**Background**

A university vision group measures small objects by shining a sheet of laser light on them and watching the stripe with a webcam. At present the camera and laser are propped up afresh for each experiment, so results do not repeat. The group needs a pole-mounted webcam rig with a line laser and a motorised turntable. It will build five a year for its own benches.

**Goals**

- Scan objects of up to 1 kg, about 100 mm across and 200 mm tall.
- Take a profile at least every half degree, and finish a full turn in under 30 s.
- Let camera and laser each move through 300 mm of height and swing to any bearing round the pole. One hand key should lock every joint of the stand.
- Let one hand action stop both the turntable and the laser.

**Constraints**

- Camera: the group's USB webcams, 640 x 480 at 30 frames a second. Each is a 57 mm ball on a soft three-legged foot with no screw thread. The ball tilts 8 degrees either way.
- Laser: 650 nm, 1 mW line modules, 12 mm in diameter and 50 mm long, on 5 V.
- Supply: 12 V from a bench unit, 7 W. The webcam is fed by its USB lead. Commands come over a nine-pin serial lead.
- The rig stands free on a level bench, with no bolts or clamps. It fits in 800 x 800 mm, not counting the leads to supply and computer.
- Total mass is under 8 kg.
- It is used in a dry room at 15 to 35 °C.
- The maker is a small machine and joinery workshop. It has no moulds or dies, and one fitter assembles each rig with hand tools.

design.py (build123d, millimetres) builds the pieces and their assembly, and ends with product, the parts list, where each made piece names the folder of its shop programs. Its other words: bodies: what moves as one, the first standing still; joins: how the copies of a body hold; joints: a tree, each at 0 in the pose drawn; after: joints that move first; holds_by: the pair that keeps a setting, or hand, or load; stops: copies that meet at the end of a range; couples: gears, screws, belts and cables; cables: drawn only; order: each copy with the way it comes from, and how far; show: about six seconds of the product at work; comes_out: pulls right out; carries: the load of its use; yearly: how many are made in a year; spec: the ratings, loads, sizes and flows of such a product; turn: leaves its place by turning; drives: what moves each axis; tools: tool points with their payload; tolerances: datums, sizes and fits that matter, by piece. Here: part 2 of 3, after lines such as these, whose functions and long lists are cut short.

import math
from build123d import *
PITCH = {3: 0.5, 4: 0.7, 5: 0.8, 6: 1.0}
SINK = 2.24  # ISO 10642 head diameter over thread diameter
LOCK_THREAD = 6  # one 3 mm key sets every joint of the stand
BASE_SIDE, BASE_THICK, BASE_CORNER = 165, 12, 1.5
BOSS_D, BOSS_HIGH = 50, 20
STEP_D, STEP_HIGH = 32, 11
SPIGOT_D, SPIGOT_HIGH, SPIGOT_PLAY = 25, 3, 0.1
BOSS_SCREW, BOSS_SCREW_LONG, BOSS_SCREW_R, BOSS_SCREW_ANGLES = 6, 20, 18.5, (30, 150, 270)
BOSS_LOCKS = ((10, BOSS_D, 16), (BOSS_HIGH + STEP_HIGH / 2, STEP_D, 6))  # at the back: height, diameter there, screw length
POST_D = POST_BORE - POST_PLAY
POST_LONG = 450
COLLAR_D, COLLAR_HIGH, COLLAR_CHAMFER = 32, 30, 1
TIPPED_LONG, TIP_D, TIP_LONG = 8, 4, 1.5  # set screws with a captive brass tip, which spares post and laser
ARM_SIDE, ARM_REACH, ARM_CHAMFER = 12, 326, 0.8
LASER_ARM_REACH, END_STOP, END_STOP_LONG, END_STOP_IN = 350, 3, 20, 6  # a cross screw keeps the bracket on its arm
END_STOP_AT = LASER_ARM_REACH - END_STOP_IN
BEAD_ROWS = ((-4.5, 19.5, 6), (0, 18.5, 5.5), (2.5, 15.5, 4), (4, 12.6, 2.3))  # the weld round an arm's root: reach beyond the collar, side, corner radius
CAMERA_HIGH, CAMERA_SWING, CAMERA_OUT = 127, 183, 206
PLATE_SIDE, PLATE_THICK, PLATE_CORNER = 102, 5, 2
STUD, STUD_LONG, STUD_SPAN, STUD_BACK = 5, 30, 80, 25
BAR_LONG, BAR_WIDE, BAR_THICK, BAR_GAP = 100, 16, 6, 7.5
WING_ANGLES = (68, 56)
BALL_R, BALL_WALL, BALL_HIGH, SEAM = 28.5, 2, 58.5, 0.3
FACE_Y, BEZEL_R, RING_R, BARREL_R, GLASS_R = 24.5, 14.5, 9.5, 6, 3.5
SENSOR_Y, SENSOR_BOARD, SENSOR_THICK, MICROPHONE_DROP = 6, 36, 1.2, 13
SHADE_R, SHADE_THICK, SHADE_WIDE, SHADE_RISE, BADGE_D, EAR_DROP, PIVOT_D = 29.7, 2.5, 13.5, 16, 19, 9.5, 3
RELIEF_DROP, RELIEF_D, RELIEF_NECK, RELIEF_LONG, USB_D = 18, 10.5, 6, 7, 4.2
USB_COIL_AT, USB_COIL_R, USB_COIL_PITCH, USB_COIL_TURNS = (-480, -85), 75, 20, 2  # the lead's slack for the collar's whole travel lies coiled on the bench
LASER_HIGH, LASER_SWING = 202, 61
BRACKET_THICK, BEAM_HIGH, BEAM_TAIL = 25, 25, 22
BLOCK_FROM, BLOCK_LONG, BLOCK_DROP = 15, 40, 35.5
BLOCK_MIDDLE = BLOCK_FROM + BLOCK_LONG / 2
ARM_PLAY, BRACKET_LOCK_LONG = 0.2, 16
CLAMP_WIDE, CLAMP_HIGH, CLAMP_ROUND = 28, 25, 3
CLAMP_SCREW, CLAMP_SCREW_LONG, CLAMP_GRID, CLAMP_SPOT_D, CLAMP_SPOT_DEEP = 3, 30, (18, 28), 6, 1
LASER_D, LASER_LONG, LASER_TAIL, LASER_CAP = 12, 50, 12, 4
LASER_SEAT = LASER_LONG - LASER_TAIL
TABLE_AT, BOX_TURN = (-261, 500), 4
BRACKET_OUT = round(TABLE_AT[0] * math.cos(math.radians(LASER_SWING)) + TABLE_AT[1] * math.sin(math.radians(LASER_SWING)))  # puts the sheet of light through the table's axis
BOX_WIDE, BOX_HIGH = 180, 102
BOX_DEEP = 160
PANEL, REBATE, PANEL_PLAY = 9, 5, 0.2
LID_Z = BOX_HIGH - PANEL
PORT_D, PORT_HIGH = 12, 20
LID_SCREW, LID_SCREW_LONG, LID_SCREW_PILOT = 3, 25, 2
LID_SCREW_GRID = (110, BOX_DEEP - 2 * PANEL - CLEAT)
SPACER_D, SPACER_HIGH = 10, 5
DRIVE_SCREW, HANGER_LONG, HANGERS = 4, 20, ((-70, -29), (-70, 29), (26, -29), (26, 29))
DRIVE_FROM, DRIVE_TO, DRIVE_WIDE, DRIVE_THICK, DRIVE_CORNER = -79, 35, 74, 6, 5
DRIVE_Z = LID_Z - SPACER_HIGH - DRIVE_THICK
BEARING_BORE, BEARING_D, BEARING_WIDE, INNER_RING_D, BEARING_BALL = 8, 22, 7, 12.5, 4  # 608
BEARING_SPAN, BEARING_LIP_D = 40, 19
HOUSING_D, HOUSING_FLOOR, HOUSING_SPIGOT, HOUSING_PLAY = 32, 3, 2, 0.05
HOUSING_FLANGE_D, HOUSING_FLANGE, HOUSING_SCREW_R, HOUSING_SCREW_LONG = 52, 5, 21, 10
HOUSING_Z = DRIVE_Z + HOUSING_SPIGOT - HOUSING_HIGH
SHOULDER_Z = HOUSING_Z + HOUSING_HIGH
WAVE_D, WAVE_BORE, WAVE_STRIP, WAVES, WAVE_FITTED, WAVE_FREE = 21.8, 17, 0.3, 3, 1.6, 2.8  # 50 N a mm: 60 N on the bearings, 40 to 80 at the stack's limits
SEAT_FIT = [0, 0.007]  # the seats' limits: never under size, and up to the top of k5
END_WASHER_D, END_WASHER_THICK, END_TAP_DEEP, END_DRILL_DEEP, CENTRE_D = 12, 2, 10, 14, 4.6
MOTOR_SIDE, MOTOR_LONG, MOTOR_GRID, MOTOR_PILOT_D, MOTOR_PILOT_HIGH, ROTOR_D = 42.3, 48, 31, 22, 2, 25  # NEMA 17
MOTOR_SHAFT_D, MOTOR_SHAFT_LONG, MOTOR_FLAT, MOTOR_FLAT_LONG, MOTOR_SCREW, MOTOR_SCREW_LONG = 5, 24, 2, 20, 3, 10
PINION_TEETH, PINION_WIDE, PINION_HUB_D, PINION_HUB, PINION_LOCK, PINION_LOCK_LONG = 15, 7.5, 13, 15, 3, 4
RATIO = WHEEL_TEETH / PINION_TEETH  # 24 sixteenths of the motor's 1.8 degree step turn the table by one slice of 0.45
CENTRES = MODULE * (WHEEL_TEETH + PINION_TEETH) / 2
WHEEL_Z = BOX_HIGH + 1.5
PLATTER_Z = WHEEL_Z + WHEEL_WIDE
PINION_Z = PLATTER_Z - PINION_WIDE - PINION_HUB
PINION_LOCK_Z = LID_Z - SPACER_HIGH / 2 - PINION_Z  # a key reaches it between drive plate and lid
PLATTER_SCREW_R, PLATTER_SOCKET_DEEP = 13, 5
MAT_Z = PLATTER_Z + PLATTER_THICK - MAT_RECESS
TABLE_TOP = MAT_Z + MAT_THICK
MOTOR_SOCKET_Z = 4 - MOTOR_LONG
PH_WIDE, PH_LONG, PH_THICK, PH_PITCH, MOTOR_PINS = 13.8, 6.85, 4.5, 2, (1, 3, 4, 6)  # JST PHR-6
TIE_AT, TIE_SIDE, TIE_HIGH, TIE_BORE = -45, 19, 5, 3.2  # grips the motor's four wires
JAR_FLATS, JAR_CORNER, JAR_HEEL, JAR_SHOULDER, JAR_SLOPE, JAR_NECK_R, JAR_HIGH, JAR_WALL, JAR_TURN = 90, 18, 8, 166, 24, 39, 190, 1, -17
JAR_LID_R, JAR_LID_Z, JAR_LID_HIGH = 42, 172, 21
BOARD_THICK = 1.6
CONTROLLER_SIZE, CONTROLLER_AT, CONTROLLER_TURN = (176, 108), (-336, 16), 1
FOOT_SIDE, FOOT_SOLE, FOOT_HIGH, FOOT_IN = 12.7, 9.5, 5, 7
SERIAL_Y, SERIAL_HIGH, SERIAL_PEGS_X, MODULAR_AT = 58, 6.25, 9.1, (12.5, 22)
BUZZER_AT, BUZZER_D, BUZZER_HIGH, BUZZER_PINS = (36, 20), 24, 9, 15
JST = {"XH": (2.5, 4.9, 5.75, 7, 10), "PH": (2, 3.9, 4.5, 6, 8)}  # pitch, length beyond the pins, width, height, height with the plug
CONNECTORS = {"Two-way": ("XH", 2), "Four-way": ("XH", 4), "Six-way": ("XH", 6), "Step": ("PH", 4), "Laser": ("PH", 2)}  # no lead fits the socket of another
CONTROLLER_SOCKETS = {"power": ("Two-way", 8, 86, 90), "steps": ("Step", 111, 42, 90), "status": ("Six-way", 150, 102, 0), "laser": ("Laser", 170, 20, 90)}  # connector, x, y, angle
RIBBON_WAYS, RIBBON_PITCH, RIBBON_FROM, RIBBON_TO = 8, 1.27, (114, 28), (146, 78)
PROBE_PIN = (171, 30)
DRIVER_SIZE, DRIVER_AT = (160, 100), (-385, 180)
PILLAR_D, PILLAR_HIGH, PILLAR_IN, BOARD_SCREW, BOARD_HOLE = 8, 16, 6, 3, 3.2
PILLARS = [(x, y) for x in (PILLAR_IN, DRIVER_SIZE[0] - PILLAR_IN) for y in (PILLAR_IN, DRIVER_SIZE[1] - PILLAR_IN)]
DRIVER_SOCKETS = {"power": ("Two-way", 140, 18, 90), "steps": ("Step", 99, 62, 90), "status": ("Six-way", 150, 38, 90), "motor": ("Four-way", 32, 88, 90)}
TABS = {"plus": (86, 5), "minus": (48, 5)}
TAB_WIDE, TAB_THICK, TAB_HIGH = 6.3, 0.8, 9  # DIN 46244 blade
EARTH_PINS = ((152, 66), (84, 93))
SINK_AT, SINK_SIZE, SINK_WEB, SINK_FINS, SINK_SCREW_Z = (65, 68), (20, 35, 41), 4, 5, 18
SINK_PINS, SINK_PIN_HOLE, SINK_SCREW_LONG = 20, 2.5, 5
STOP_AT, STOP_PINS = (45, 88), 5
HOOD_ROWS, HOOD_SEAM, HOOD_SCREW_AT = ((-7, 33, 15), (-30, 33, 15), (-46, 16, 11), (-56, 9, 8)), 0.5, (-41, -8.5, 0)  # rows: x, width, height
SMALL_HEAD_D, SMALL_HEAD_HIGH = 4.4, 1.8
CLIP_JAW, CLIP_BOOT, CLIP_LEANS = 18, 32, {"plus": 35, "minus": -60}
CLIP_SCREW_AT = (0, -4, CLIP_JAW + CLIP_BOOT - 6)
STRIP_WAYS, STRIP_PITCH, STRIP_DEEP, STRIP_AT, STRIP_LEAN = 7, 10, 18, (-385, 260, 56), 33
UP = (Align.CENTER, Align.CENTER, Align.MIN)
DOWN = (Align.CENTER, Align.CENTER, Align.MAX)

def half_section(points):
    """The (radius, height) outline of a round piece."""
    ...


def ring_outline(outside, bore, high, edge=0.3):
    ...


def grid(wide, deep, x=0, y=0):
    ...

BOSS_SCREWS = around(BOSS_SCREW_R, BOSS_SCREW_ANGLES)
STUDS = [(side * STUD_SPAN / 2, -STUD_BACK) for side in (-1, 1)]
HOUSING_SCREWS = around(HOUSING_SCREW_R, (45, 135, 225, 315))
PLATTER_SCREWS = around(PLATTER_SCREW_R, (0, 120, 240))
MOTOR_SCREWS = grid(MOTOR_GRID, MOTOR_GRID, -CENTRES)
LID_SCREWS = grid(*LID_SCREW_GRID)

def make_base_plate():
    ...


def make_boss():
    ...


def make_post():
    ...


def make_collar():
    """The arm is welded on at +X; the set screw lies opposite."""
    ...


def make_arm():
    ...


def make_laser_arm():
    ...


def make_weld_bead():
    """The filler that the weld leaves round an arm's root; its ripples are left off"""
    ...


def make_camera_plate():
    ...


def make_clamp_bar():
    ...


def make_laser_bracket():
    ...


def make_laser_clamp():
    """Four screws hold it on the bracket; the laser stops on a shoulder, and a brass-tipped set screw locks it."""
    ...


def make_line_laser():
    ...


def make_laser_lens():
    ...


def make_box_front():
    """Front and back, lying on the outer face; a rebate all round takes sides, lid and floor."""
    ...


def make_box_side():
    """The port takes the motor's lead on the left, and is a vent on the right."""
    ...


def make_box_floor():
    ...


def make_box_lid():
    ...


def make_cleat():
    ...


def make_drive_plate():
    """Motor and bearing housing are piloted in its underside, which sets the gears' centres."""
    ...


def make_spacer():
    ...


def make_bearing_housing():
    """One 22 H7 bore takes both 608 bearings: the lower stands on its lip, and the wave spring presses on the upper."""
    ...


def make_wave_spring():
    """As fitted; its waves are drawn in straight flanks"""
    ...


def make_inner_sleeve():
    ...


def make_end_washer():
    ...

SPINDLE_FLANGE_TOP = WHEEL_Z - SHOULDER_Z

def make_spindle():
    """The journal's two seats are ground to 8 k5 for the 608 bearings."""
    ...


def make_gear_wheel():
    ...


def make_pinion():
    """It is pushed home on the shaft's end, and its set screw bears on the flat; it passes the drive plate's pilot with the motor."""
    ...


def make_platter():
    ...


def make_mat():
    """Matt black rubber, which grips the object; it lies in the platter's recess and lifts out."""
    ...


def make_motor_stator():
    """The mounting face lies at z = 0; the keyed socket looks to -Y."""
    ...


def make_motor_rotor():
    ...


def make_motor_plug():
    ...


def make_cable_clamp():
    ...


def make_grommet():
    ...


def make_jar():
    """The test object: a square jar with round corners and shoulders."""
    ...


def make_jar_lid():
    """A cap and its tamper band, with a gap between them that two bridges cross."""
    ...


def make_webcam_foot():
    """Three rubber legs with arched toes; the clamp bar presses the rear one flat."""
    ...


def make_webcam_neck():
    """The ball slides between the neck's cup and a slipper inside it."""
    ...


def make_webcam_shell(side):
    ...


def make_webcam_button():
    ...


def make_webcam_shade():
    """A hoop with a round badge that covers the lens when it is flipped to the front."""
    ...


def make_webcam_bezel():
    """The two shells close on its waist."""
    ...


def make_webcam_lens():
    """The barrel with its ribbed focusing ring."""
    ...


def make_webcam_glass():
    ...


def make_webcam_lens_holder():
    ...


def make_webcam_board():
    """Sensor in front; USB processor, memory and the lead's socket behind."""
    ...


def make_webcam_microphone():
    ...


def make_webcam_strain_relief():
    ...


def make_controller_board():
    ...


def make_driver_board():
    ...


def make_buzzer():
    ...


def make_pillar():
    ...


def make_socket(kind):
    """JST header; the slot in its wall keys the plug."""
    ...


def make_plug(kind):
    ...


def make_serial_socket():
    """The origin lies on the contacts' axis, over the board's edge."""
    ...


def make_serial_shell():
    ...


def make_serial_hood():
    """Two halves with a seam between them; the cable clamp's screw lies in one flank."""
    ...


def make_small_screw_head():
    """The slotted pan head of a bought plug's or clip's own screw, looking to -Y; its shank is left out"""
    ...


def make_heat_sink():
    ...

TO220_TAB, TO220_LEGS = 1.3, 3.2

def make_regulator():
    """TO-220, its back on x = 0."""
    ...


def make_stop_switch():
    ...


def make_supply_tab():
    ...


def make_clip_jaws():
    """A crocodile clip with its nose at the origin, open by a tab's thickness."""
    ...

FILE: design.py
def make_clip_grip():
    with BuildPart() as grip:
        for z, wide, thick in ((0, 11, 10), (5, 15, 12), (CLIP_BOOT - 8, 15, 12), (CLIP_BOOT, 13, 6)):
            with BuildSketch(Plane.XY.offset(CLIP_JAW + z)):
                RectangleRounded(wide, thick, 2)
        loft(ruled=True)
        with Locations(CLIP_SCREW_AT):
            Cylinder(SMALL_HEAD_D / 2 + 0.3, 5, rotation=(90, 0, 0), align=UP, mode=Mode.SUBTRACT)  # the lead's screw lies in this well
    return grip.part


def make_probe_clip():
    """A small crocodile clip in a rubber boot."""
    with BuildPart() as clip:
        revolve(half_section([(0, 0), (1.6, 0), (2.2, 10), (4.5, 20), (4.5, 27), (3, 36), (2, 42), (0, 42)]), Axis.Z)
    return clip.part


def make_lead_coupler():
    with BuildPart() as coupler:
        revolve(half_section([(0, 0), (2.8, 0), (2.8, 22), (3.2, 23), (3.2, 42), (0, 42)]), Axis.Z)
    return coupler.part


def make_banana_plug():
    with BuildPart() as plug:
        revolve(half_section([(0, 0), (3, 0), (4, 6), (4, 28), (2, 28), (2, 44), (1, 46), (0, 46)]), Axis.Z)
    return plug.part


def make_usb_plug():
    with BuildPart() as plug:
        Box(8, 16, 26, align=UP)
        fillet(plug.edges().filter_by(Axis.Z), 2)
        Box(4.5, 12, 38, align=UP)  # USB type A
    return plug.part


def make_terminal_strip():
    """Wires enter along Z; the screws look to -Y."""
    with BuildPart() as strip:
        Box(STRIP_PITCH * (STRIP_WAYS - 1), 3, 8)
        with GridLocations(STRIP_PITCH, 0, STRIP_WAYS, 1):
            Box(8, 8, STRIP_DEEP)
            with Locations(Location((0, 0, -5), (90, 0, 0)), Location((0, 0, 5), (90, 0, 0))):
                Cylinder(3.4, 10, align=UP)
                with Locations((0, 0, 10)):
                    Hole(2.3, 4)
            Hole(1.8)
    return strip.part


# ================================================================ standard parts
KEY = {"cap": {3: 2.5, 4: 3}, "sunk": {4: 2.5, 6: 4}, "set": {3: 1.5, 6: 3}}


def shank_outline(d, long):
    tip = 0.12 * d
    return [(0, -long), (d / 2 - tip, -long), (d / 2, tip - long)]


def socket_screw(outline, key, top, deep):
    with BuildPart() as screw:
        revolve(half_section(outline), Axis.Z)
        with BuildSketch(Plane.XY.offset(top)):
            RegularPolygon(key / 2, 6, major_radius=False)
        extrude(amount=-deep, mode=Mode.SUBTRACT)
    return screw.part


def cap_head(d):
    return 1.5 * d + 1


def make_cap_screw(d, long):
    head = cap_head(d) / 2
    return socket_screw([*shank_outline(d, long), (d / 2, 0), (head, 0), (head, 0.9 * d), (head - 0.1 * d, d), (0, d)], KEY["cap"][d], d, 0.55 * d)


def make_sunk_screw(d, long):
    return socket_screw([*shank_outline(d, long), (d / 2, (1 - SINK) * d / 2), (SINK * d / 2, 0), (0, 0)], KEY["sunk"][d], 0, 0.44 * d)


def make_set_screw(d, long):
    return socket_screw([*shank_outline(d, long), (d / 2, 0), (0, 0)], KEY["set"][d], 0, 0.39 * long)


def make_tipped_screw():
    d, body = LOCK_THREAD, TIPPED_LONG - TIP_LONG
    return socket_screw([(0, -TIPPED_LONG), (TIP_D / 2, -TIPPED_LONG), (TIP_D / 2, -body), *shank_outline(d, body)[1:], (d / 2, 0), (0, 0)], KEY["set"][d], 0, 0.39 * TIPPED_LONG)


def make_lock_nut():
    """ISO 10511 M3, its flats toward X."""
    with BuildPart() as nut:
        with BuildSketch():
            RegularPolygon(2.75, 6, major_radius=False, rotation=30)
        extrude(amount=2.4)
        with Locations((0, 0, 2.4)):
            Cone(2.6, 2.2, 1.6, align=UP)
        Hole(END_STOP / 2)
    return nut.part


def make_wood_screw(d, long):
    with BuildPart() as screw:
        revolve(half_section([(0, -long), (0.1, -long), (d / 2, 1.2 * d - long), (d / 2, -d / 2), (d, 0), (0, 0)]), Axis.Z)
        for angle in (0, 90):
            Box(d, 0.7, 1.2, rotation=(0, 0, angle), align=DOWN, mode=Mode.SUBTRACT)
    return screw.part


def make_stud():
    with BuildPart() as stud:
        revolve(half_section([*shank_outline(STUD, STUD_LONG), (STUD / 2, 0), (0, 0)]), Axis.Z)
    return stud.part


def make_wing_nut():
    with BuildPart() as nut:
        Cone(5, 4, 6.5, align=UP)
        with BuildSketch(Plane.XZ):
            with BuildLine():
                Polyline((8.2, 12.8), (3.6, 6.5), (3.6, 1.5), (4.6, 1.5), (11.6, 7.2))
                ThreePointArc((11.6, 7.2), (12.2, 11.2), (8.2, 12.8))
            make_face()
            mirror(about=Plane.YZ)
        extrude(amount=1.2, both=True)
        Hole(STUD / 2)
    return nut.part


def ball_track(d):
    with BuildSketch(Plane.XZ) as track:
        with Locations(((BEARING_BORE + BEARING_D) / 4, BEARING_WIDE / 2)):
            Circle(d / 2)
    return track.sketch


def make_inner_ring():
    with BuildPart() as ring:
        revolve(half_section(ring_outline(INNER_RING_D, BEARING_BORE, BEARING_WIDE)), Axis.Z)
        revolve(ball_track(BEARING_BALL + 0.04), Axis.Z, mode=Mode.SUBTRACT)
    return ring.part


def make_outer_ring():
    """Balls, cage and shields count with the outer ring, the balls as one bead in the inner ring's groove"""
    with BuildPart() as ring:
        revolve(half_section(ring_outline(BEARING_D, INNER_RING_D + 0.1, BEARING_WIDE)), Axis.Z)
        revolve(ball_track(BEARING_BALL), Axis.Z)
    return ring.part


def make_rubber_foot():
    with BuildPart() as foot:
        for z, side in ((0, FOOT_SIDE), (-FOOT_HIGH, FOOT_SOLE)):
            with BuildSketch(Plane.XY.offset(z)):
                RectangleRounded(side, side, 1)
        loft()
    return foot.part


# ================================================================ where the groups stand
def turn(x=0, y=0, z=0):
    return Location((0, 0, 0), (x, y, z))


def spot(place, x=0, y=0, z=0):
    return [round(v, 2) for v in (place * Pos(x, y, z)).position]


def way(place, x=0, y=0, z=0):
    return [round(v, 4) for v in (place * Pos(x, y, z)).position - place.position]


# The stand tips at 37 degrees as set, and at 21 with both collars at the top; with one arm over the other at 23, at 16 with the upper collar 300 high, and at 12 at the top.
BOSS = Pos(0, 0, BASE_THICK)
POST_Z = BASE_THICK - SPIGOT_HIGH - 0.5
COLLAR_LOWEST, COLLAR_HIGHEST = BASE_THICK + BOSS_HIGH + STEP_HIGH + COLLAR_HIGH / 2, POST_Z + POST_LONG - COLLAR_HIGH / 2
CAMERA_ARM = Pos(0, 0, CAMERA_HIGH) * turn(z=CAMERA_SWING)
LASER_ARM = Pos(0, 0, LASER_HIGH) * turn(z=LASER_SWING)
ARMS = (CAMERA_ARM, LASER_ARM)
MOUNT = CAMERA_ARM * Pos(CAMERA_OUT, 0, ARM_SIDE / 2 + PLATE_THICK) * turn(z=180)
BALL_AT = spot(MOUNT, z=BALL_HIGH)
BALL = Pos(*BALL_AT) * turn(z=math.degrees(math.atan2(BALL_AT[0] - TABLE_AT[0], TABLE_AT[1] - BALL_AT[1])))  # aimed at the table's axis
LENS = BALL * turn(x=-90)
RELIEF = BALL * turn(x=90 + RELIEF_DROP)
BRACKET = LASER_ARM * Pos(BRACKET_OUT, 0, 0)
CLAMP = BRACKET * Pos(0, BLOCK_MIDDLE, (BEAM_HIGH + CLAMP_HIGH) / 2)
LASER = CLAMP * Pos(0, -BLOCK_LONG / 2 - LASER_TAIL, 0) * turn(x=-90)
TABLE = Pos(*TABLE_AT) * turn(z=BOX_TURN)
MOTOR = TABLE * Pos(-CENTRES, 0, DRIVE_Z)
ROTOR = MOTOR * turn(z=180)
PINION = ROTOR * Pos(0, 0, PINION_Z - DRIVE_Z)
MOTOR_PLUG = MOTOR * Pos(0, -MOTOR_SIDE / 2, MOTOR_SOCKET_Z)
FRONTS = [TABLE * turn(z=a) * Pos(0, BOX_DEEP / 2, BOX_HIGH / 2) * turn(x=90) for a in (180, 0)]
SIDES = [TABLE * turn(z=a) * Pos(0, BOX_WIDE / 2, BOX_HIGH / 2) * turn(x=90) for a in (90, -90)]
PORT = SIDES[0] * Pos(0, PORT_HIGH - BOX_HIGH / 2, 0)
TIE = TABLE * Pos(TIE_AT, 0, PANEL)
BEARINGS = [TABLE * Pos(0, 0, HOUSING_Z + HOUSING_FLOOR + z) for z in (0, BEARING_SPAN)]
JAR = TABLE * Pos(0, 0, TABLE_TOP) * turn(z=JAR_TURN - BOX_TURN)
CONTROLLER = Pos(*CONTROLLER_AT, FOOT_HIGH + BOARD_THICK) * turn(z=CONTROLLER_TURN)  # z = 0 on the parts' side
DRIVER = Pos(*DRIVER_AT, PILLAR_HIGH + BOARD_THICK)
SERIAL = CONTROLLER * Pos(0, SERIAL_Y, SERIAL_HIGH)
FAR_SERIAL = Pos(-520, 62, 7.5) * turn(z=180)
HEAT_SINK = DRIVER * Pos(*SINK_AT)
SOCKETS = {(board, name): (kind, place * Pos(x, y) * turn(z=angle))
           for board, place, sockets in (("controller", CONTROLLER, CONTROLLER_SOCKETS), ("driver", DRIVER, DRIVER_SOCKETS)) for name, (kind, x, y, angle) in sockets.items()}
CLIPS = {pole: DRIVER * Pos(*TABS[pole], TAB_HIGH / 2) * turn(y=lean) * Pos(0, 0, -2) for pole, lean in CLIP_LEANS.items()}
STRIP = Pos(*STRIP_AT) * turn(y=STRIP_LEAN)  # hangs on its wires
PROBE = Pos(-139, 118, 4.5) * turn(z=-55) * turn(y=90)
COUPLER = Pos(-135, 8, 12) * turn(z=-20) * turn(y=94)
BANANAS = {colour: Pos(-475, y, 4) * turn(y=-90) for colour, y in (("red", 106), ("orange", 134), ("black", 160))}
USB_PLUG = Pos(*USB_COIL_AT) * Pos(0, USB_COIL_R - USB_COIL_TURNS * USB_COIL_PITCH, 4) * turn(z=20) * turn(y=-90)


def sockets_of(kind):
    return [place for its_kind, place in SOCKETS.values() if its_kind == kind]


if __name__ == "__main__":
    collar, bead, tipped_screw, screw_head = make_collar(), make_weld_bead(), make_tipped_screw(), make_small_screw_head()
    long_lock_screw, boss_screw = make_set_screw(LOCK_THREAD, BRACKET_LOCK_LONG), make_sunk_screw(BOSS_SCREW, BOSS_SCREW_LONG)
    stud, wing_nut, clamp_screw = make_stud(), make_wing_nut(), make_cap_screw(CLAMP_SCREW, CLAMP_SCREW_LONG)
    front, side, cleat, spacer = make_box_front(), make_box_side(), make_cleat(), make_spacer()
    inner_ring, outer_ring = make_inner_ring(), make_outer_ring()
    housing_screw, small_screw = make_cap_screw(DRIVE_SCREW, HOUSING_SCREW_LONG), make_cap_screw(MOTOR_SCREW, MOTOR_SCREW_LONG)
    sunk_screw, wood_screw = make_sunk_screw(DRIVE_SCREW, HANGER_LONG), make_wood_screw(LID_SCREW, LID_SCREW_LONG)
    rubber_foot, pillar, tab, jaws, grip, banana = make_rubber_foot(), make_pillar(), make_supply_tab(), make_clip_jaws(), make_clip_grip(), make_banana_plug()
    serial_shell, serial_hood = make_serial_shell(), make_serial_hood()
    socket, plug = ({kind: make(kind) for kind in CONNECTORS} for make in (make_socket, make_plug))
    assembly = Compound(children=[
        Location() * make_base_plate(),  # Base plate-1
        BOSS * make_boss(),  # Boss-1
        *[Pos(x, y) * turn(x=180) * boss_screw for x, y in BOSS_SCREWS],  # Boss screw
        Pos(0, 0, POST_Z) * make_post(),  # Post-1
        *[place * collar for place in ARMS],  # Collar
        CAMERA_ARM * make_arm(),  # Arm-1
        LASER_ARM * make_laser_arm(),  # Laser arm-1
        *[place * bead for place in ARMS],  # Weld bead
        *[place * turn(y=-90) * Pos(0, 0, POST_D / 2 + TIPPED_LONG) * tipped_screw for place in ARMS],  # Tipped screw
        LASER_ARM * Pos(END_STOP_AT, 0, ARM_SIDE / 2) * make_cap_screw(END_STOP, END_STOP_LONG),  # Stop screw-1
        LASER_ARM * Pos(END_STOP_AT, 0, -ARM_SIDE / 2) * turn(x=180) * make_lock_nut(),  # Stop nut-1
        BOSS * Pos(0, POST_D / 2 + BOSS_LOCKS[1][2], BOSS_LOCKS[1][0]) * turn(x=-90) * make_set_screw(LOCK_THREAD, BOSS_LOCKS[1][2]),  # Lock screw-1
        BOSS * Pos(0, POST_D / 2 + BOSS_LOCKS[0][2], BOSS_LOCKS[0][0]) * turn(x=-90) * long_lock_screw,  # Long lock screw-1
        MOUNT * Pos(0, 0, -PLATE_THICK) * make_camera_plate(),  # Camera plate-1
        *[MOUNT * Pos(x, y, STUD_LONG - PLATE_THICK) * stud for x, y in STUDS],  # Stud
        MOUNT * Pos(0, -STUD_BACK, BAR_GAP) * make_clamp_bar(),  # Clamp bar-1
        *[MOUNT * Pos(x, y, BAR_GAP + BAR_THICK) * turn(z=a) * wing_nut for (x, y), a in zip(STUDS, WING_ANGLES)],  # Wing nut
        MOUNT * make_webcam_foot(),  # Webcam foot-1
        MOUNT * Pos(0, 0, BALL_HIGH) * make_webcam_neck(),  # Webcam neck-1
        BALL * make_webcam_shell(-1),  # Webcam left shell-1
        BALL * make_webcam_shell(1),  # Webcam right shell-1
        BALL * make_webcam_button(),  # Webcam button-1
        BALL * turn(x=-SHADE_RISE) * make_webcam_shade(),  # Webcam shade-1
        LENS * make_webcam_bezel(),  # Webcam bezel-1
        LENS * make_webcam_lens(),  # Webcam lens barrel-1
        LENS * make_webcam_glass(),  # Webcam glass-1
        LENS * make_webcam_lens_holder(),  # Webcam lens holder-1
        LENS * make_webcam_board(),  # Webcam sensor board-1
        LENS * Pos(0, MICROPHONE_DROP, SENSOR_Y + SENSOR_THICK) * make_webcam_microphone(),  # Webcam microphone-1
        RELIEF * make_webcam_strain_relief(),  # Webcam strain relief-1
        USB_PLUG * make_usb_plug(),  # USB plug-1
        BRACKET * make_laser_bracket(),  # Laser bracket-1
        BRACKET * Pos(0, -ARM_SIDE / 2 - BRACKET_LOCK_LONG, 0) * turn(x=90) * long_lock_screw,  # Long lock screw-2
        CLAMP * make_laser_clamp(),  # Laser clamp-1
        *[CLAMP * Pos(x, y, CLAMP_HIGH / 2 - CLAMP_SPOT_DEEP) * clamp_screw for x, y in grid(*CLAMP_GRID)],  # Clamp screw
        CLAMP * turn(y=90) * Pos(0, 0, LASER_D / 2 + TIPPED_LONG) * tipped_screw,  # Tipped screw-3
        LASER * make_line_laser(),  # Line laser-1
        LASER * Pos(0, 0, LASER_LONG - 3) * make_laser_lens(),  # Laser lens-1
        TABLE * make_box_floor(),  # Box floor-1
        *[place * front for place in FRONTS],  # Box front
        *[place * side for place in SIDES],  # Box side
        *[TABLE * Pos(0, y * LID_SCREW_GRID[1] / 2, LID_Z) * cleat for y in (-1, 1)],  # Cleat
        PORT * make_grommet(),  # Grommet-1
        TIE * make_cable_clamp(),  # Cable clamp-1
        TABLE * Pos(0, 0, LID_Z) * make_box_lid(),  # Box lid-1
        *[TABLE * Pos(x, y, BOX_HIGH) * wood_screw for x, y in LID_SCREWS],  # Lid screw
        TABLE * Pos(0, 0, DRIVE_Z) * make_drive_plate(),  # Drive plate-1
        *[TABLE * Pos(x, y, LID_Z - SPACER_HIGH) * spacer for x, y in HANGERS],  # Spacer
        *[TABLE * Pos(x, y, BOX_HIGH) * sunk_screw for x, y in HANGERS],  # Hanger screw
        TABLE * Pos(0, 0, HOUSING_Z) * make_bearing_housing(),  # Bearing housing-1
        *[TABLE * Pos(x, y, DRIVE_Z - HOUSING_FLANGE) * turn(x=180) * housing_screw for x, y in HOUSING_SCREWS],  # Housing screw
        *[place * outer_ring for place in BEARINGS],  # Outer ring
        *[place * inner_ring for place in BEARINGS],  # Inner ring
        BEARINGS[1] * Pos(0, 0, BEARING_WIDE) * make_wave_spring(),  # Wave spring-1
        BEARINGS[0] * Pos(0, 0, BEARING_WIDE) * make_inner_sleeve(),  # Inner sleeve-1
        TABLE * Pos(0, 0, SHOULDER_Z) * make_spindle(),  # Spindle-1
        BEARINGS[0] * Pos(0, 0, -END_WASHER_THICK) * make_end_washer(),  # End washer-1
        BEARINGS[0] * Pos(0, 0, -END_WASHER_THICK) * turn(x=180) * housing_screw,  # End screw-1
        TABLE * Pos(0, 0, WHEEL_Z) * make_gear_wheel(),  # Gear wheel-1
        TABLE * Pos(0, 0, PLATTER_Z) * make_platter(),  # Platter-1
        *[TABLE * Pos(x, y, MAT_Z) * sunk_screw for x, y in PLATTER_SCREWS],  # Platter screw
        TABLE * Pos(0, 0, MAT_Z) * make_mat(),  # Mat-1
        MOTOR * make_motor_stator(),  # Motor stator-1
        ROTOR * make_motor_rotor(),  # Motor rotor-1
        MOTOR_PLUG * make_motor_plug(),  # Motor plug-1
        *[TABLE * Pos(x, y, DRIVE_Z + DRIVE_THICK) * small_screw for x, y in MOTOR_SCREWS],  # Motor screw
        PINION * make_pinion(),  # Pinion-1
        PINION * Pos(MOTOR_FLAT + PINION_LOCK_LONG, 0, PINION_LOCK_Z) * turn(y=90) * make_set_screw(PINION_LOCK, PINION_LOCK_LONG),  # Pinion screw-1
        JAR * make_jar(),  # Jar-1
        JAR * Pos(0, 0, JAR_LID_Z) * make_jar_lid(),  # Jar lid-1
        CONTROLLER * Pos(0, 0, -BOARD_THICK) * make_controller_board(),  # Controller board-1
        *[CONTROLLER * Pos(x, y, -BOARD_THICK) * rubber_foot for x in (FOOT_IN, CONTROLLER_SIZE[0] - FOOT_IN) for y in (FOOT_IN, CONTROLLER_SIZE[1] - FOOT_IN)],  # Rubber foot
        CONTROLLER * Pos(*BUZZER_AT) * make_buzzer(),  # Buzzer-1
        SERIAL * make_serial_socket(),  # Serial socket-1
        *[place * serial_shell for place in (SERIAL, FAR_SERIAL)],  # Serial shell
        *[place * serial_hood for place in (SERIAL, FAR_SERIAL)],  # Serial hood
        *[place * Pos(*HOOD_SCREW_AT) * screw_head for place in (SERIAL, FAR_SERIAL)],  # Hood screw
        DRIVER * Pos(0, 0, -BOARD_THICK) * make_driver_board(),  # Driver board-1
        *[DRIVER * Pos(x, y, -BOARD_THICK - PILLAR_HIGH) * pillar for x, y in PILLARS],  # Pillar
        *[DRIVER * Pos(x, y) * small_screw for x, y in PILLARS],  # Pillar screw
        HEAT_SINK * make_heat_sink(),  # Heat sink-1
        HEAT_SINK * Pos(SINK_WEB / 2, 0, 0) * make_regulator(),  # Regulator-1
        HEAT_SINK * Pos(SINK_WEB / 2 + TO220_TAB, 0, SINK_SCREW_Z) * turn(y=90) * make_cap_screw(BOARD_SCREW, SINK_SCREW_LONG),  # Regulator screw-1
        DRIVER * Pos(*STOP_AT) * make_stop_switch(),  # Stop switch-1
        *[DRIVER * Pos(*at) * tab for at in TABS.values()],  # Supply tab
        CLIPS["plus"] * jaws,  # Red clip jaws-1
        CLIPS["plus"] * grip,  # Red clip grip-1
        CLIPS["plus"] * Pos(*CLIP_SCREW_AT) * screw_head,  # Red clip screw-1
        CLIPS["minus"] * jaws,  # Black clip jaws-1
        CLIPS["minus"] * grip,  # Black clip grip-1
        CLIPS["minus"] * Pos(*CLIP_SCREW_AT) * screw_head,  # Black clip screw-1
        *[place * socket["Two-way"] for place in sockets_of("Two-way")],  # Two-way socket
        *[place * socket["Four-way"] for place in sockets_of("Four-way")],  # Four-way socket
        *[place * socket["Six-way"] for place in sockets_of("Six-way")],  # Six-way socket
        *[place * socket["Step"] for place in sockets_of("Step")],  # Step socket
        *[place * socket["Laser"] for place in sockets_of("Laser")],  # Laser socket
        *[place * plug["Two-way"] for place in sockets_of("Two-way")],  # Two-way plug
        *[place * plug["Four-way"] for place in sockets_of("Four-way")],  # Four-way plug
        *[place * plug["Six-way"] for place in sockets_of("Six-way")],  # Six-way plug
        *[place * plug["Step"] for place in sockets_of("Step")],  # Step plug
        *[place * plug["Laser"] for place in sockets_of("Laser")],  # Laser plug
        STRIP * make_terminal_strip(),  # Terminal strip-1
        PROBE * make_probe_clip(),  # Probe clip-1
        COUPLER * make_lead_coupler(),  # Lead coupler-1
        BANANAS["red"] * banana,  # Red banana plug-1
        BANANAS["black"] * banana,  # Black banana plug-1
        BANANAS["orange"] * banana,  # Orange banana plug-1
    ])


# ================================================================ the product
def copies(name, count):
    return [f"{name}-{k}" for k in range(1, count + 1)]


def made(name, material, finish, **more):
    return {name: {"folder": name.lower().replace(" ", "_"), "material": material, "finish": finish, **more}}


def bought(name, what, finish=None, material=None, grams=None, **more):
    given = {"bought": what, "finish": finish, "material": material, "grams": grams, **more}
    return {name: {key: value for key, value in given.items() if value is not None}}


def tapped(d, start, end):
    return {"male": False, "d": d, "pitch": PITCH[d], "from": start, "to": end}


def lead(d, colour, *stations):
    """A cable through stations: a point of the frame, or (body, point, direction). It passes a bare point in line with its two neighbours."""
    full = [s if isinstance(s[0], str) else ("frame", s, None) for s in stations]
    points = [Vector(*point) for _, point, _ in full]
    along = lambda k: ((points[min(k + 1, len(points) - 1)] - points[max(k - 1, 0)]).normalized())
    return {"d": d, "finish": f"{colour} plastic", "through": [[body, [round(v, 2) for v in point], direction or [round(v, 3) for v in along(k)]] for k, (body, point, direction) in enumerate(full)]}


def leaving(place, x=0, y=0, z=0, sense=1, body="frame"):
    """A station on a piece, heading along its Z (sense 1) or against it (-1)."""
    return body, spot(place, x, y, z), way(place, z=sense)


def pin(board, name, k, sense):
    kind, place = SOCKETS[board, name]
    series, ways = CONNECTORS[kind]
    return leaving(place, JST[series][0] * (k - (ways - 1) / 2), 0, JST[series][-1], sense)


def terminal(k, end, sense):
    return leaving(STRIP, STRIP_PITCH * (k - (STRIP_WAYS - 1) / 2), 0, end * (STRIP_DEEP / 2 - 3), sense)


def shifted(points, x=0, y=0, z=0):
    return [(p[0] + x, p[1] + y, p[2] + z) for p in points]


# Rails
#   12 V, 0.6 A: from a bench supply by the red and black leads, their clips and the driver's tabs, through a slow 1 A fuse, the stop switch and a 3 A diode.
#   5 V, 0.2 A: from the driver's regulator, after the stop switch; the power pair takes it to the controller. The stop switch thus cuts motor and laser.
#   5 V, 0.1 A: from the computer by the USB lead, for the webcam alone.
# Loads and signals
#   Stepper, 0.7 A peak a coil: the driver's A4988 in sixteenth steps, four wires up the black sleeve to the terminal strip, and four on through the box's grommet and cable clamp. It has no brake or encoder.
#   Step, return, direction and enable: the controller's port B by the four arched wires; sleep, reset, the supply monitor and their returns run in the hank.
#   Laser, 30 mA: the controller's transistor, the yellow and black pair, the white coupler and the grey lead.
#   Computer: the serial lead. DIP switch: port D by the ribbon. Earth: the orange lead to the supply.
#   Two spare earth leads end open: the green wire in the strip's last way, and the controller's probe clip.
WIRE, TEST_LEAD = 1.3, 3.8
STEP_ARCHES = {"#8c1c1c": [(-230, 76, 32), (-240, 104, 48), (-258, 150, 65), (-274, 195, 70), (-283, 226, 60)],
               "black": [(-228, 78, 36), (-237, 104, 54), (-248, 142, 70), (-262, 184, 78), (-280, 228, 62)],
               "#1c6c3c": [(-226, 80, 36), (-235, 106, 56), (-246, 144, 72), (-259, 184, 74), (-277, 228, 60)],
               "#d8b828": [(-224, 82, 36), (-230, 106, 57), (-240, 144, 77), (-255, 184, 81), (-275, 230, 63)]}
HANK = [(-222, 238, 32), (-196, 265, 23), (-173, 280, 22), (-144, 270, 19), (-119, 240, 13), (-107, 205, 6), (-124, 192, 5), (-150, 212, 10), (-172, 232, 14), (-182, 212, 13), (-160, 172, 12), (-168, 140, 20)]
HANK_SPREAD = {"#e0a0b0": (2, 4, 4), "white": (-2, -6, 0), "#58a030": (-4, 2, 2), "#d8b828": (-7, -3, -2), "#6c4030": (1, 7, -2)}
RED_LOOP = [(-224, 226, 32), (-208, 240, 37), (-182, 245, 41), (-154, 230, 34), (-142, 200, 17), (-148, 170, 7), (-162, 165, 13), (-170, 142, 22)]
POWER_PAIR = [(-253, 176, 25), (-284, 160, 15), (-316, 152, 20), (-332, 140, 26)]
SLEEVE_TOP = spot(SOCKETS["driver", "motor"][1], z=76)
STRIP_FEEDS = {0: ("#a02828", [(-364, 266, 99), (-382, 260, 94)]), 2: ("#6c84c8", [(-360, 264, 101), (-376, 260, 92)]),
               3: ("#6c84c8", [(-352, 262, 110), (-372, 254, 112), (-377, 254, 88)]), 5: ("#a02828", [(-360, 268, 98), (-366, 264, 80)])}
MOTOR_RUN = [(-392, 300, 12), (-398, 390, 6), (-392, 470, 14)]
SERVICE_LOOP = [(0, -2, 13), (26, -24, 13), (8, -54, 15), (-30, -60, 22), (-52, -52, 33)]  # slack to lift the lid with its drive and pull the plug
USB_COIL = [spot(Pos(*USB_COIL_AT) * turn(z=a), y=USB_COIL_R - USB_COIL_PITCH * a / 360, z=USB_D / 2 + 1) for a in range(0, 360 * USB_COIL_TURNS, 45)]
MOTOR_COLOURS = ("#2c7c3c", "#7c64b0", "#a02828", "black")
CABLES = [
    lead(USB_D, "#1c1c20", ("camera", spot(LENS, 0, 10, SENSOR_Y - 4), way(LENS, z=-1)), leaving(RELIEF, z=BALL_R - 5, body="camera"), leaving(RELIEF, z=BALL_R + RELIEF_LONG, body="camera"),
         ("camera", (-212, -64, 175), None), ("camera arm", (-224, -76, 159), None), ("camera arm", (-241, -82, 136), None),
         (-281, -78, 98), (-329, -58, 63), (-386, -30, 39), (-440, -15, 12), *USB_COIL, leaving(USB_PLUG)),
    lead(5, "#c8c8aa", ("frame", spot(SERIAL, x=-56), way(SERIAL, x=-1)), ("frame", spot(FAR_SERIAL, x=-56), way(FAR_SERIAL, x=1))),
    lead(TEST_LEAD, "#d83c30", ("frame", spot(CLIPS["plus"], -5, -3, CLIP_JAW + CLIP_BOOT - 4), [-0.8, -0.5, -0.3]), (-308, 160, 52), (-342, 140, 39), (-379, 125, 24), (-438, 110, 8), leaving(BANANAS["red"])),
    lead(TEST_LEAD, "black", leaving(CLIPS["minus"], z=CLIP_JAW + CLIP_BOOT), (-398, 183, 47), (-425, 176, 31), (-450, 165, 11), leaving(BANANAS["black"])),
    lead(2.2, "#e08048", leaving(BANANAS["orange"], sense=-1), (-439, 140, 10), (-402, 155, 30), (-364, 160, 34), (-335, 158, 23), (-293, 150, 15), (-261, 172, 24), (-238, 212, 40),
         leaving(DRIVER, *EARTH_PINS[0], 5, -1)),
    *[lead(WIRE, colour, pin("controller", "steps", k, 1), *arch, pin("driver", "steps", k, -1)) for k, (colour, arch) in enumerate(STEP_ARCHES.items())],
    *[lead(1.6, colour, pin("driver", "power", k, 1), *shifted(POWER_PAIR, y=3 * k), pin("controller", "power", k, -1)) for k, colour in enumerate(("#a02828", "black"))],
    *[lead(WIRE, colour, pin("driver", "status", k, 1), *shifted(HANK, *spread), pin("controller", "status", k, -1)) for k, (colour, spread) in enumerate(HANK_SPREAD.items())],
    lead(WIRE, "#8c1c1c", pin("driver", "status", 5, 1), *RED_LOOP, pin("controller", "status", 5, -1)),
    *[lead(RIBBON_PITCH, "#b4bcb8", leaving(CONTROLLER, RIBBON_FROM[0], RIBBON_FROM[1] + across, 2), spot(CONTROLLER, 124 - across / 2, 36 + across, 7), spot(CONTROLLER, 138 - across * 0.7, 52 + across * 0.7, 14),
           spot(CONTROLLER, 145 - across, 68, 15), leaving(CONTROLLER, RIBBON_TO[0] - across, RIBBON_TO[1], 2, -1)) for across in [RIBBON_PITCH * (k - (RIBBON_WAYS - 1) / 2) for k in range(RIBBON_WAYS)]],
    lead(11, "black", leaving(SOCKETS["driver", "motor"][1], z=JST["XH"][-1]), ("frame", SLEEVE_TOP, [0, 0, 1])),
    *[lead(WIRE, colour, pin("driver", "motor", k, 1), ("frame", shifted([SLEEVE_TOP], y=2 * k - 3)[0], [0, 0, 1]), *arch, terminal(way_number, 1, -1)) for k, (way_number, (colour, arch)) in enumerate(STRIP_FEEDS.items())],

    *[lead(WIRE, colour, terminal(way_number, -1, -1), spot(STRIP, STRIP_PITCH * (way_number - 3), 8, -24), *shifted(MOTOR_RUN, x=1.5 * k), leaving(PORT, 1.5 * k - 2.25, 0, -3), leaving(PORT, 1.5 * k - 2.25, 0, PANEL + 3),
           *[("frame", spot(TIE, x, y, TIE_HIGH + z), way(TIE, x=1)) for x in (-4, 4)], *[spot(TABLE, *point) for point in shifted(SERVICE_LOOP, z=1.4 * k)],
           ("frame", spot(MOTOR_PLUG, PH_PITCH * (motor_pin - 3.5), -PH_LONG), way(MOTOR_PLUG, y=1)))
      for k, (way_number, colour, motor_pin, (y, z)) in enumerate(zip(STRIP_FEEDS, MOTOR_COLOURS, MOTOR_PINS, grid(WIRE, WIRE)))],
    lead(WIRE, "#2c7c3c", terminal(6, 1, 1), (-345, 256, 66), (-338, 280, 92), (-322, 310, 109), (-303, 310, 92), leaving(DRIVER, *EARTH_PINS[1], 5, -1)),
    lead(2.6, "#505458", leaving(LASER, sense=-1, body="laser"), ("laser head", spot(LASER, 0, 12, -40), None), (215, 235, 130), (200, 190, 30), (150, 130, 2), (70, 93, 1.5), (-74, 95, 1.5), (-89, 74, 1.5),
         (-88, 10, 1.5), (-87, -12, 5), leaving(COUPLER, z=42, sense=-1)),
    *[lead(WIRE, colour, leaving(COUPLER, 0, 1.4 * k - 0.7, 0, -1), (-145 + k, 16 + 2 * k, 10), (-153, 26 + 2 * k, 18), pin("controller", "laser", k, -1)) for k, colour in enumerate(("#e0c828", "black"))],
    lead(2.6, "#404448", leaving(CONTROLLER, *PROBE_PIN, 5), (-146, 44, 13), (-124, 42, 13), (-104, 46, 8), (-96, 60, 3), leaving(PROBE, z=42, sense=-1)),
]

STEEL, TURNING_STEEL, ALUMINIUM, ACETAL = "mild steel S235", "free-cutting steel 11SMnPb30", "aluminium 6061-T6", "acetal (POM)"
WEBCAM = "USB ball webcam 640 x 480 with friction swivel, rubber foot and privacy shade, 5 V 0.1 A"
STEPPER = "NEMA 17 stepper motor 48 long, 1.8 degrees, 0.85 A, 6.5 ohm, 0.45 Nm, rotor 82 g cm2"
LINE_LASER = "line laser module 12 x 50, 650 nm, 1 mW, 5 V 30 mA"
LENS_THREAD = {"d": 2 * BARREL_R, "pitch": 0.5, "from": [0, 0, SENSOR_Y + SENSOR_THICK + 12], "to": [0, 0, 13]}  # S-mount, M12 x 0.5
SERIAL_PLUG, TEST_JAR = "D-sub 9 cable plug with hood", "square HDPE jar 1.3 l with lid"
BALL_PARTS = [f"Webcam {name}-1" for name in ("left shell", "right shell", "button", "bezel", "lens barrel", "glass", "lens holder", "sensor board", "microphone", "strain relief")]
SOCKET_COPY = {key: f"{kind} socket-{sockets_of(kind).index(place) + 1}" for key, (kind, place) in SOCKETS.items()}
PLUG_COPY = {key: name.replace("socket", "plug") for key, name in SOCKET_COPY.items()}
THREAD_LOCKED = (("Stud", 2, "Camera plate-1"), ("End screw", 1, "Spindle-1"), ("Platter screw", 3, "Spindle-1"), ("Pinion screw", 1, "Pinion-1"),
                 ("Motor screw", 4, "Motor stator-1"), ("Housing screw", 4, "Drive plate-1"), ("Hanger screw", 4, "Drive plate-1"))
BRACKET_RANGE = [COLLAR_D / 2 + BEAD_ROWS[-1][0] + BRACKET_THICK / 2 - BRACKET_OUT, END_STOP_AT - cap_head(END_STOP) / 2 - BRACKET_THICK / 2 - BRACKET_OUT]
Z, DOWNWARD = [0, 0, 1], [0, 0, -1]


def put(names, direction=Z, travel=40):
    return {"put": [names] if isinstance(names, str) else names, "from": direction, "travel": travel}


def arm_steps(k, arm):
    outward = way(ARMS[k - 1], x=1)
    return [{"put": [f"Collar-{k}"]}, put(arm, outward), put(f"Weld bead-{k}", outward, LASER_ARM_REACH)]


def lock_step(k):
    return put(f"Tipped screw-{k}", way(ARMS[k - 1], x=-1), 15)


product = {
    "name": "Laser line scanner with post-mounted webcam",
    "yearly": 5,
    "pieces": {
        **made("Base plate", STEEL, "#6f6a62 steel"),
        **made("Boss", STEEL, "steel"),
        **made("Post", "steel C45", "steel"),
        **made("Collar", STEEL, "steel"),
        **made("Arm", STEEL, "steel"),
        **made("Laser arm", STEEL, "steel"),
        **made("Camera plate", STEEL, "steel", threads=[tapped(STUD, [x, y, PLATE_THICK], [x, y, 0]) for x, y in STUDS]),
        **made("Clamp bar", "steel C45", "steel"),
        **made("Laser bracket", ALUMINIUM, "aluminium"),
        **made("Laser clamp", ALUMINIUM, "aluminium"),
        **made("Box front", "MDF", "#c8a878 MDF"),
        **made("Box side", "MDF", "#c8a878 MDF"),
        **made("Box floor", "MDF", "#c8a878 MDF"),
        **made("Box lid", "MDF", "#c8a878 MDF"),
        **made("Cleat", "pine", "pine"),
        **made("Drive plate", ALUMINIUM, "aluminium"),
        **made("Spacer", ALUMINIUM, "aluminium"),
        **made("Bearing housing", ALUMINIUM, "aluminium"),
        **made("Inner sleeve", ALUMINIUM, "aluminium"),
        **made("End washer", TURNING_STEEL, "steel"),
        **made("Spindle", TURNING_STEEL, "steel"),
        **made("Gear wheel", ACETAL, "black plastic"),
        **made("Pinion", "brass C360", "brass"),
        **made("Platter", ACETAL, "black plastic"),
        **made("Mat", "rubber EPDM", "#1e1e1e rubber"),
        **made("Pillar", ACETAL, "black plastic"),
        **made("Controller board", "FR4", "#4a2420 plastic"),
        **made("Driver board", "FR4", "#a08c48 plastic"),
        **bought("Boss screw", f"ISO10642 M{BOSS_SCREW}x{BOSS_SCREW_LONG}"),
        **bought("Lock screw", f"ISO4026 M{LOCK_THREAD}x{BOSS_LOCKS[1][2]}", "zinc steel"),
        **bought("Tipped screw", f"brass-tipped socket set screw M{LOCK_THREAD} x {TIPPED_LONG}", "zinc steel", "steel", 1.1,
                 threads=[{"male": True, "d": LOCK_THREAD, "pitch": PITCH[LOCK_THREAD], "from": [0, 0, 0], "to": [0, 0, TIP_LONG - TIPPED_LONG]}]),
        **bought("Stop screw", f"ISO4762 M{END_STOP}x{END_STOP_LONG}"),
        **bought("Stop nut", f"ISO10511 M{END_STOP}"),
        **bought("Weld bead", "TIG filler rod ER70S-6, as laid", "#8c8880 steel", STEEL, 5),
        **bought("Long lock screw", f"ISO4026 M{LOCK_THREAD}x{BRACKET_LOCK_LONG}", "zinc steel"),
        **bought("Stud", f"ROD M{STUD}x{STUD_LONG}"),
        **bought("Wing nut", f"DIN315 M{STUD}"),
        **bought("Clamp screw", f"ISO4762 M{CLAMP_SCREW}x{CLAMP_SCREW_LONG}", "blackened steel"),
        **bought("Lid screw", f"WOOD {LID_SCREW}x{LID_SCREW_LONG}"),
        **bought("Hanger screw", f"ISO10642 M{DRIVE_SCREW}x{HANGER_LONG}"),
        **bought("Platter screw", f"ISO10642 M{DRIVE_SCREW}x{HANGER_LONG}", "blackened steel"),
        **bought("Housing screw", f"ISO4762 M{DRIVE_SCREW}x{HOUSING_SCREW_LONG}"),
        **bought("End screw", f"ISO4762 M{DRIVE_SCREW}x{HOUSING_SCREW_LONG}"),
        **bought("Motor screw", f"ISO4762 M{MOTOR_SCREW}x{MOTOR_SCREW_LONG}"),
        **bought("Pillar screw", f"ISO4762 M{MOTOR_SCREW}x{MOTOR_SCREW_LONG}"),
        **bought("Regulator screw", f"ISO4762 M{BOARD_SCREW}x{SINK_SCREW_LONG}"),
        **bought("Pinion screw", f"ISO4026 M{PINION_LOCK}x{PINION_LOCK_LONG}"),
        **bought("Outer ring", "BEARING 608"),
        **bought("Inner ring", "BEARING 608"),
        **bought("Wave spring", f"bearing preload wave spring for a {BEARING_D} mm bore, free height {WAVE_FREE}, 60 N at {WAVE_FITTED}", "blackened steel", "spring steel", 0.4),
        **bought("Rubber foot", f"self-adhesive square rubber foot {FOOT_SIDE} x {FOOT_HIGH}", "black rubber", "rubber", 0.8),
        **bought("Grommet", "rubber grommet for a 12 mm hole", "black rubber", "rubber", 1),
        **bought("Cable clamp", "self-adhesive nylon cable clamp 19 x 19", "white plastic", "PA6", 1),
        **bought("Motor stator", STEPPER, "blackened steel", "steel", 265, threads=[tapped(MOTOR_SCREW, [x, y, 0], [x, y, -5]) for x, y in grid(MOTOR_GRID, MOTOR_GRID)]),
        **bought("Motor rotor", STEPPER, "steel", "steel", 115),
        **bought("Motor plug", "JST PH plug, 6 ways, 2 A", "white plastic", "PA6", 0.3),
        **bought("Webcam foot", WEBCAM, "#33373f rubber", "rubber", 45),
        **bought("Webcam neck", WEBCAM, "#c4c8cc plastic", "ABS", 6),
        **bought("Webcam left shell", WEBCAM, "#bcc0c4 paint", "ABS", 10),
        **bought("Webcam right shell", WEBCAM, "#bcc0c4 paint", "ABS", 10),
        **bought("Webcam button", WEBCAM, "black plastic", "ABS", 1),
        **bought("Webcam shade", WEBCAM, "black plastic", "ABS", 5),
        **bought("Webcam bezel", WEBCAM, "black plastic", "ABS", 1),
        **bought("Webcam lens barrel", WEBCAM, "dark grey plastic", "ABS", 2, threads=[{"male": True, **LENS_THREAD}]),
        **bought("Webcam glass", WEBCAM, "clear", "glass", 1),
        **bought("Webcam lens holder", WEBCAM, "black plastic", "ABS", 1, threads=[{"male": False, **LENS_THREAD}]),
        **bought("Webcam sensor board", WEBCAM, "green plastic", "FR4", 5),
        **bought("Webcam microphone", WEBCAM, "aluminium", "aluminium", 0.3),
        **bought("Webcam strain relief", WEBCAM, "#1c2030 rubber", "rubber", 1),
        **bought("USB plug", "USB type A cable plug", "black plastic", "PVC", 8),
        **bought("Line laser", LINE_LASER, "black paint", "aluminium", 16),
        **bought("Laser lens", LINE_LASER, "clear", "glass", 0.2),
        **bought("Jar", TEST_JAR, "white plastic", "HDPE", 70, prop=True),
        **bought("Jar lid", TEST_JAR, "#24459c plastic", "PP", 25, prop=True),
        **bought("Buzzer", "piezo buzzer 24 mm with oscillator, 5 V", "black plastic", "ABS", 3),
        **bought("Serial socket", "D-sub 9 right-angle board socket", "#34383c plastic", "PBT-GF30", 8),
        **bought("Serial shell", SERIAL_PLUG, "steel", "steel", 5),
        **bought("Serial hood", SERIAL_PLUG, "#c8c8aa plastic", "ABS", 14),
        **bought("Hood screw", SERIAL_PLUG, "zinc steel", "steel", 0.2),
        **bought("Heat sink", "extruded TO-220 heat sink with solder pins, 9 K/W", "black paint", "aluminium", 28, threads=[tapped(BOARD_SCREW, [SINK_WEB / 2, 0, SINK_SCREW_Z], [-SINK_WEB / 2, 0, SINK_SCREW_Z])]),
        **bought("Regulator", "L7805 regulator TO-220, 5 V 1 A", "black plastic", "epoxy", 2),
        **bought("Stop switch", "latching push switch with cap, 30 V 2 A", "#d8dcdc plastic", "PA6", 3),
        **bought("Supply tab", "tinned solder tab 6.3 x 0.8", "steel", "brass", 0.5),
        **bought("Red clip jaws", "red crocodile clip 10 A", "steel", "steel", 5),
        **bought("Red clip grip", "red crocodile clip 10 A", "#d04038 plastic", "PP", 4),
        **bought("Red clip screw", "red crocodile clip 10 A", "zinc steel", "steel", 0.2),
        **bought("Black clip jaws", "black crocodile clip 10 A", "steel", "steel", 5),
        **bought("Black clip grip", "black crocodile clip 10 A", "black plastic", "PP", 4),
        **bought("Black clip screw", "black crocodile clip 10 A", "zinc steel", "steel", 0.2),
        **{name: piece for kind, (series, ways) in CONNECTORS.items() for half in ("socket", "plug")
           for name, piece in bought(f"{kind} {half}", f"JST {series} {half}, {ways} ways, {3 if series == 'XH' else 2} A", "dark grey plastic", "PA6", 0.1 * ways).items()},
        **bought("Terminal strip", "screw terminal strip, 7 ways, 6 A", "#e0e0dc plastic", "PA6", 20),
        **bought("Probe clip", "small crocodile clip with boot", "black plastic", "PVC", 3),
        **bought("Lead coupler", "in-line cable plug and socket, 2 ways", "white plastic", "PA6", 2),
        **{name: piece for colour in BANANAS for name, piece in bought(f"{colour.title()} banana plug", f"{colour} banana plug 4 mm", f"{colour} plastic", "PA6", 6).items()},
    },
    "bodies": {
        "frame": ["Base plate-1"],
        "camera arm": ["Collar-1", "Arm-1", "Weld bead-1", "Tipped screw-1", "Camera plate-1", *copies("Stud", 2), "Clamp bar-1", *copies("Wing nut", 2), "Webcam foot-1", "Webcam neck-1"],
        "camera": BALL_PARTS,
        "shade": ["Webcam shade-1"],
        "laser arm": ["Collar-2", "Laser arm-1", "Weld bead-2", "Tipped screw-2", "Stop screw-1", "Stop nut-1"],
        "laser head": ["Laser bracket-1", "Long lock screw-2", "Laser clamp-1", *copies("Clamp screw", 4), "Tipped screw-3"],
        "laser": ["Line laser-1", "Laser lens-1"],
        "table": ["Spindle-1", *copies("Inner ring", 2), "Inner sleeve-1", "End washer-1", "End screw-1", "Gear wheel-1", "Platter-1", *copies("Platter screw", 3), "Mat-1", "Jar-1", "Jar lid-1"],
        "rotor": ["Motor rotor-1", "Pinion-1", "Pinion screw-1"],
    },
    "joins": [
        ["Arm-1", "Collar-1", "weld"], ["Laser arm-1", "Collar-2", "weld"], ["Camera plate-1", "Arm-1", "weld"],  # TIG fillets, left as welded
        *[[bead, collar, "weld"] for bead, collar in zip(copies("Weld bead", 2), copies("Collar", 2))],
        *[[screw, piece, "glue"] for name, count, piece in THREAD_LOCKED for screw in copies(name, count)],  # medium-strength thread locker
        ["Webcam neck-1", "Webcam foot-1", "press"], ["Webcam microphone-1", "Webcam sensor board-1", "solder"],
        ["Webcam lens holder-1", "Webcam sensor board-1", "glue"], ["Webcam glass-1", "Webcam lens barrel-1", "press"],
        *[[front, other, "glue"] for front in copies("Box front", 2) for other in ("Box floor-1", *copies("Box side", 2))],
        *[[cleat, front, "glue"] for cleat, front in zip(copies("Cleat", 2), copies("Box front", 2))],
        *[[ring, "Spindle-1", "press"] for ring in copies("Inner ring", 2)],  # the outer rings slip in and are held by the wave spring; the journal's k5 is drawn at its nominal size
        ["Cable clamp-1", "Box floor-1", "glue"],  # self-adhesive, as are the rubber feet
        ["Mat-1", "Platter-1", "rests"], ["Jar-1", "Mat-1", "rests"],
        *[[foot, "Controller board-1", "glue"] for foot in copies("Rubber foot", 4)],
        ["Buzzer-1", "Controller board-1", "solder"], ["Serial socket-1", "Controller board-1", "solder"],
        *[[part, "Driver board-1", "solder"] for part in ("Heat sink-1", "Regulator-1", "Stop switch-1", *copies("Supply tab", 2))],
        *[[name, f"{board.title()} board-1", "solder"] for (board, _), name in SOCKET_COPY.items()],
        ["Motor plug-1", "Motor stator-1", "press"], ["Serial shell-1", "Serial socket-1", "press"], *[[PLUG_COPY[key], name, "press"] for key, name in SOCKET_COPY.items()],
        ["Red clip jaws-1", "Supply tab-1", "clamp"], ["Black clip jaws-1", "Supply tab-2", "clamp"],
    ],
    "joints": [
        {"name": "table", "type": "hinge", "on": "frame", "moves": "table", "at": spot(TABLE, z=SHOULDER_Z), "axis": Z},
        {"name": "rotor", "type": "hinge", "on": "frame", "moves": "rotor", "at": spot(MOTOR), "axis": Z},
        # Each collar has its whole travel, and turns all round, once the other is out of its way; the leads are laid anew by hand
        {"name": "camera collar", "type": "turn-slide", "on": "frame", "moves": "camera arm", "at": spot(CAMERA_ARM), "axis": Z,
         "range": {"slide": [COLLAR_LOWEST - CAMERA_HIGH, COLLAR_HIGHEST - COLLAR_HIGH - CAMERA_HIGH], "turn": [-180, 180]},
         "after": {"laser collar.slide": COLLAR_HIGHEST - LASER_HIGH}, "holds_by": ["Tipped screw-1", "Post-1"]},
        {"name": "camera", "type": "ball", "on": "camera arm", "moves": "camera", "at": BALL_AT, "axis": Z,
         "range": {"tilt": [-8, 8], "lean": [-8, 8], "turn": [-90, 90]}, "holds_by": ["Webcam neck-1", "Webcam left shell-1"]},
        {"name": "shade", "type": "hinge", "on": "camera", "moves": "shade", "at": BALL_AT, "axis": way(BALL, x=-1), "range": [0, 180 - SHADE_RISE], "holds_by": ["Webcam shade-1", "Webcam left shell-1"]},
        {"name": "laser collar", "type": "turn-slide", "on": "frame", "moves": "laser arm", "at": spot(LASER_ARM), "axis": Z, "comes_out": True,
         "range": {"slide": [COLLAR_LOWEST + COLLAR_HIGH - LASER_HIGH, COLLAR_HIGHEST - LASER_HIGH], "turn": [-180, 180]},
         "after": {"camera collar.slide": COLLAR_LOWEST - CAMERA_HIGH}, "holds_by": ["Tipped screw-2", "Post-1"]},
        {"name": "laser bracket", "type": "slide", "on": "laser arm", "moves": "laser head", "at": spot(BRACKET), "axis": way(LASER_ARM, x=1),
         "range": BRACKET_RANGE, "holds_by": ["Long lock screw-2", "Laser arm-1"]},
        {"name": "laser", "type": "turn-slide", "on": "laser head", "moves": "laser", "at": spot(CLAMP), "axis": way(LASER, z=-1), "comes_out": True,
         "range": {"slide": [0, LASER_SEAT], "turn": [-180, 180]}, "holds_by": ["Tipped screw-3", "Line laser-1"]},  # turned until the line stands upright
    ],
    "stops": [{"joint": "laser bracket", "at": BRACKET_RANGE[0], "between": ["Laser bracket-1", "Weld bead-2"]},
              {"joint": "laser bracket", "at": BRACKET_RANGE[1], "between": ["Laser bracket-1", "Stop screw-1"]}],
    "couples": [{"follows": "rotor", "drive": "table", "ratio": -RATIO, "between": ["Pinion-1", "Gear wheel-1"]}],
    # At 0.7 A peak the motor holds 0.26 N m and runs with 0.18; times 6, less 5 % in the gears.
    # A scan turns steadily, at up to 30 slices a second, or halts at each of 5 a second; every start is ramped at 300 deg/s2, a fifteenth of what the mat passes to the jar.
    "drives": [{"joint": "table", "by": ["Motor stator-1", "Motor rotor-1"], "rated": 1.0, "peak": 1.4, "speed": 90, "brake": False}],
    "tools": [{"on": "Platter-1", "at": spot(TABLE, z=TABLE_TOP), "payload_kg": 1}],
    "carries": [{"on": ["Platter-1"], "newtons": 10}],
    "tolerances": {"Spindle": {"datums": [[-PLATTER_SCREW_R, 0, SPINDLE_FLANGE_TOP], [BEARING_BORE / 2, 0, -BEARING_WIDE / 2 - BEARING_SPAN]],
                               "features": [{"at": [BEARING_BORE / 2, 0, -BEARING_WIDE / 2 - z], "size": SEAT_FIT} for z in (0, BEARING_SPAN)]}},
    "cables": CABLES,
    "order": [
        {"put": ["Base plate-1"]}, put("Boss-1"), put(copies("Boss screw", 3), DOWNWARD), put("Post-1"),
        put(["Lock screw-1", "Long lock screw-1"], [0, 1, 0]),
        {"group": "camera arm", "steps": [*arm_steps(1, "Arm-1"), put("Camera plate-1"), put(copies("Stud", 2))]},
        put("@camera arm", Z, POST_LONG), lock_step(1),
        {"group": "laser arm", "steps": arm_steps(2, "Laser arm-1")},
        put("@laser arm", Z, POST_LONG), lock_step(2),
        put(["Webcam foot-1", "Webcam neck-1", *BALL_PARTS, "Webcam shade-1"]),
        {"put": ["Clamp bar-1"], "path": [[0, 0, 18], way(MOUNT, y=-60)]}, put(copies("Wing nut", 2), Z, 14),
        {"group": "laser head", "steps": [{"put": ["Laser bracket-1"]}, put("Laser clamp-1"), put(copies("Clamp screw", 4)), put(["Line laser-1", "Laser lens-1"], way(BRACKET, y=-1), 60),
                                          put("Tipped screw-3", way(BRACKET, x=1), 15)]},
        put("@laser head", way(BRACKET, x=1), 60), put("Long lock screw-2", way(BRACKET, y=-1)), put("Stop screw-1"), put("Stop nut-1", DOWNWARD),
        {"group": "motor", "steps": [{"put": ["Motor stator-1", "Motor rotor-1"]}, put("Pinion-1"), put("Pinion screw-1", way(PINION, x=1))]},
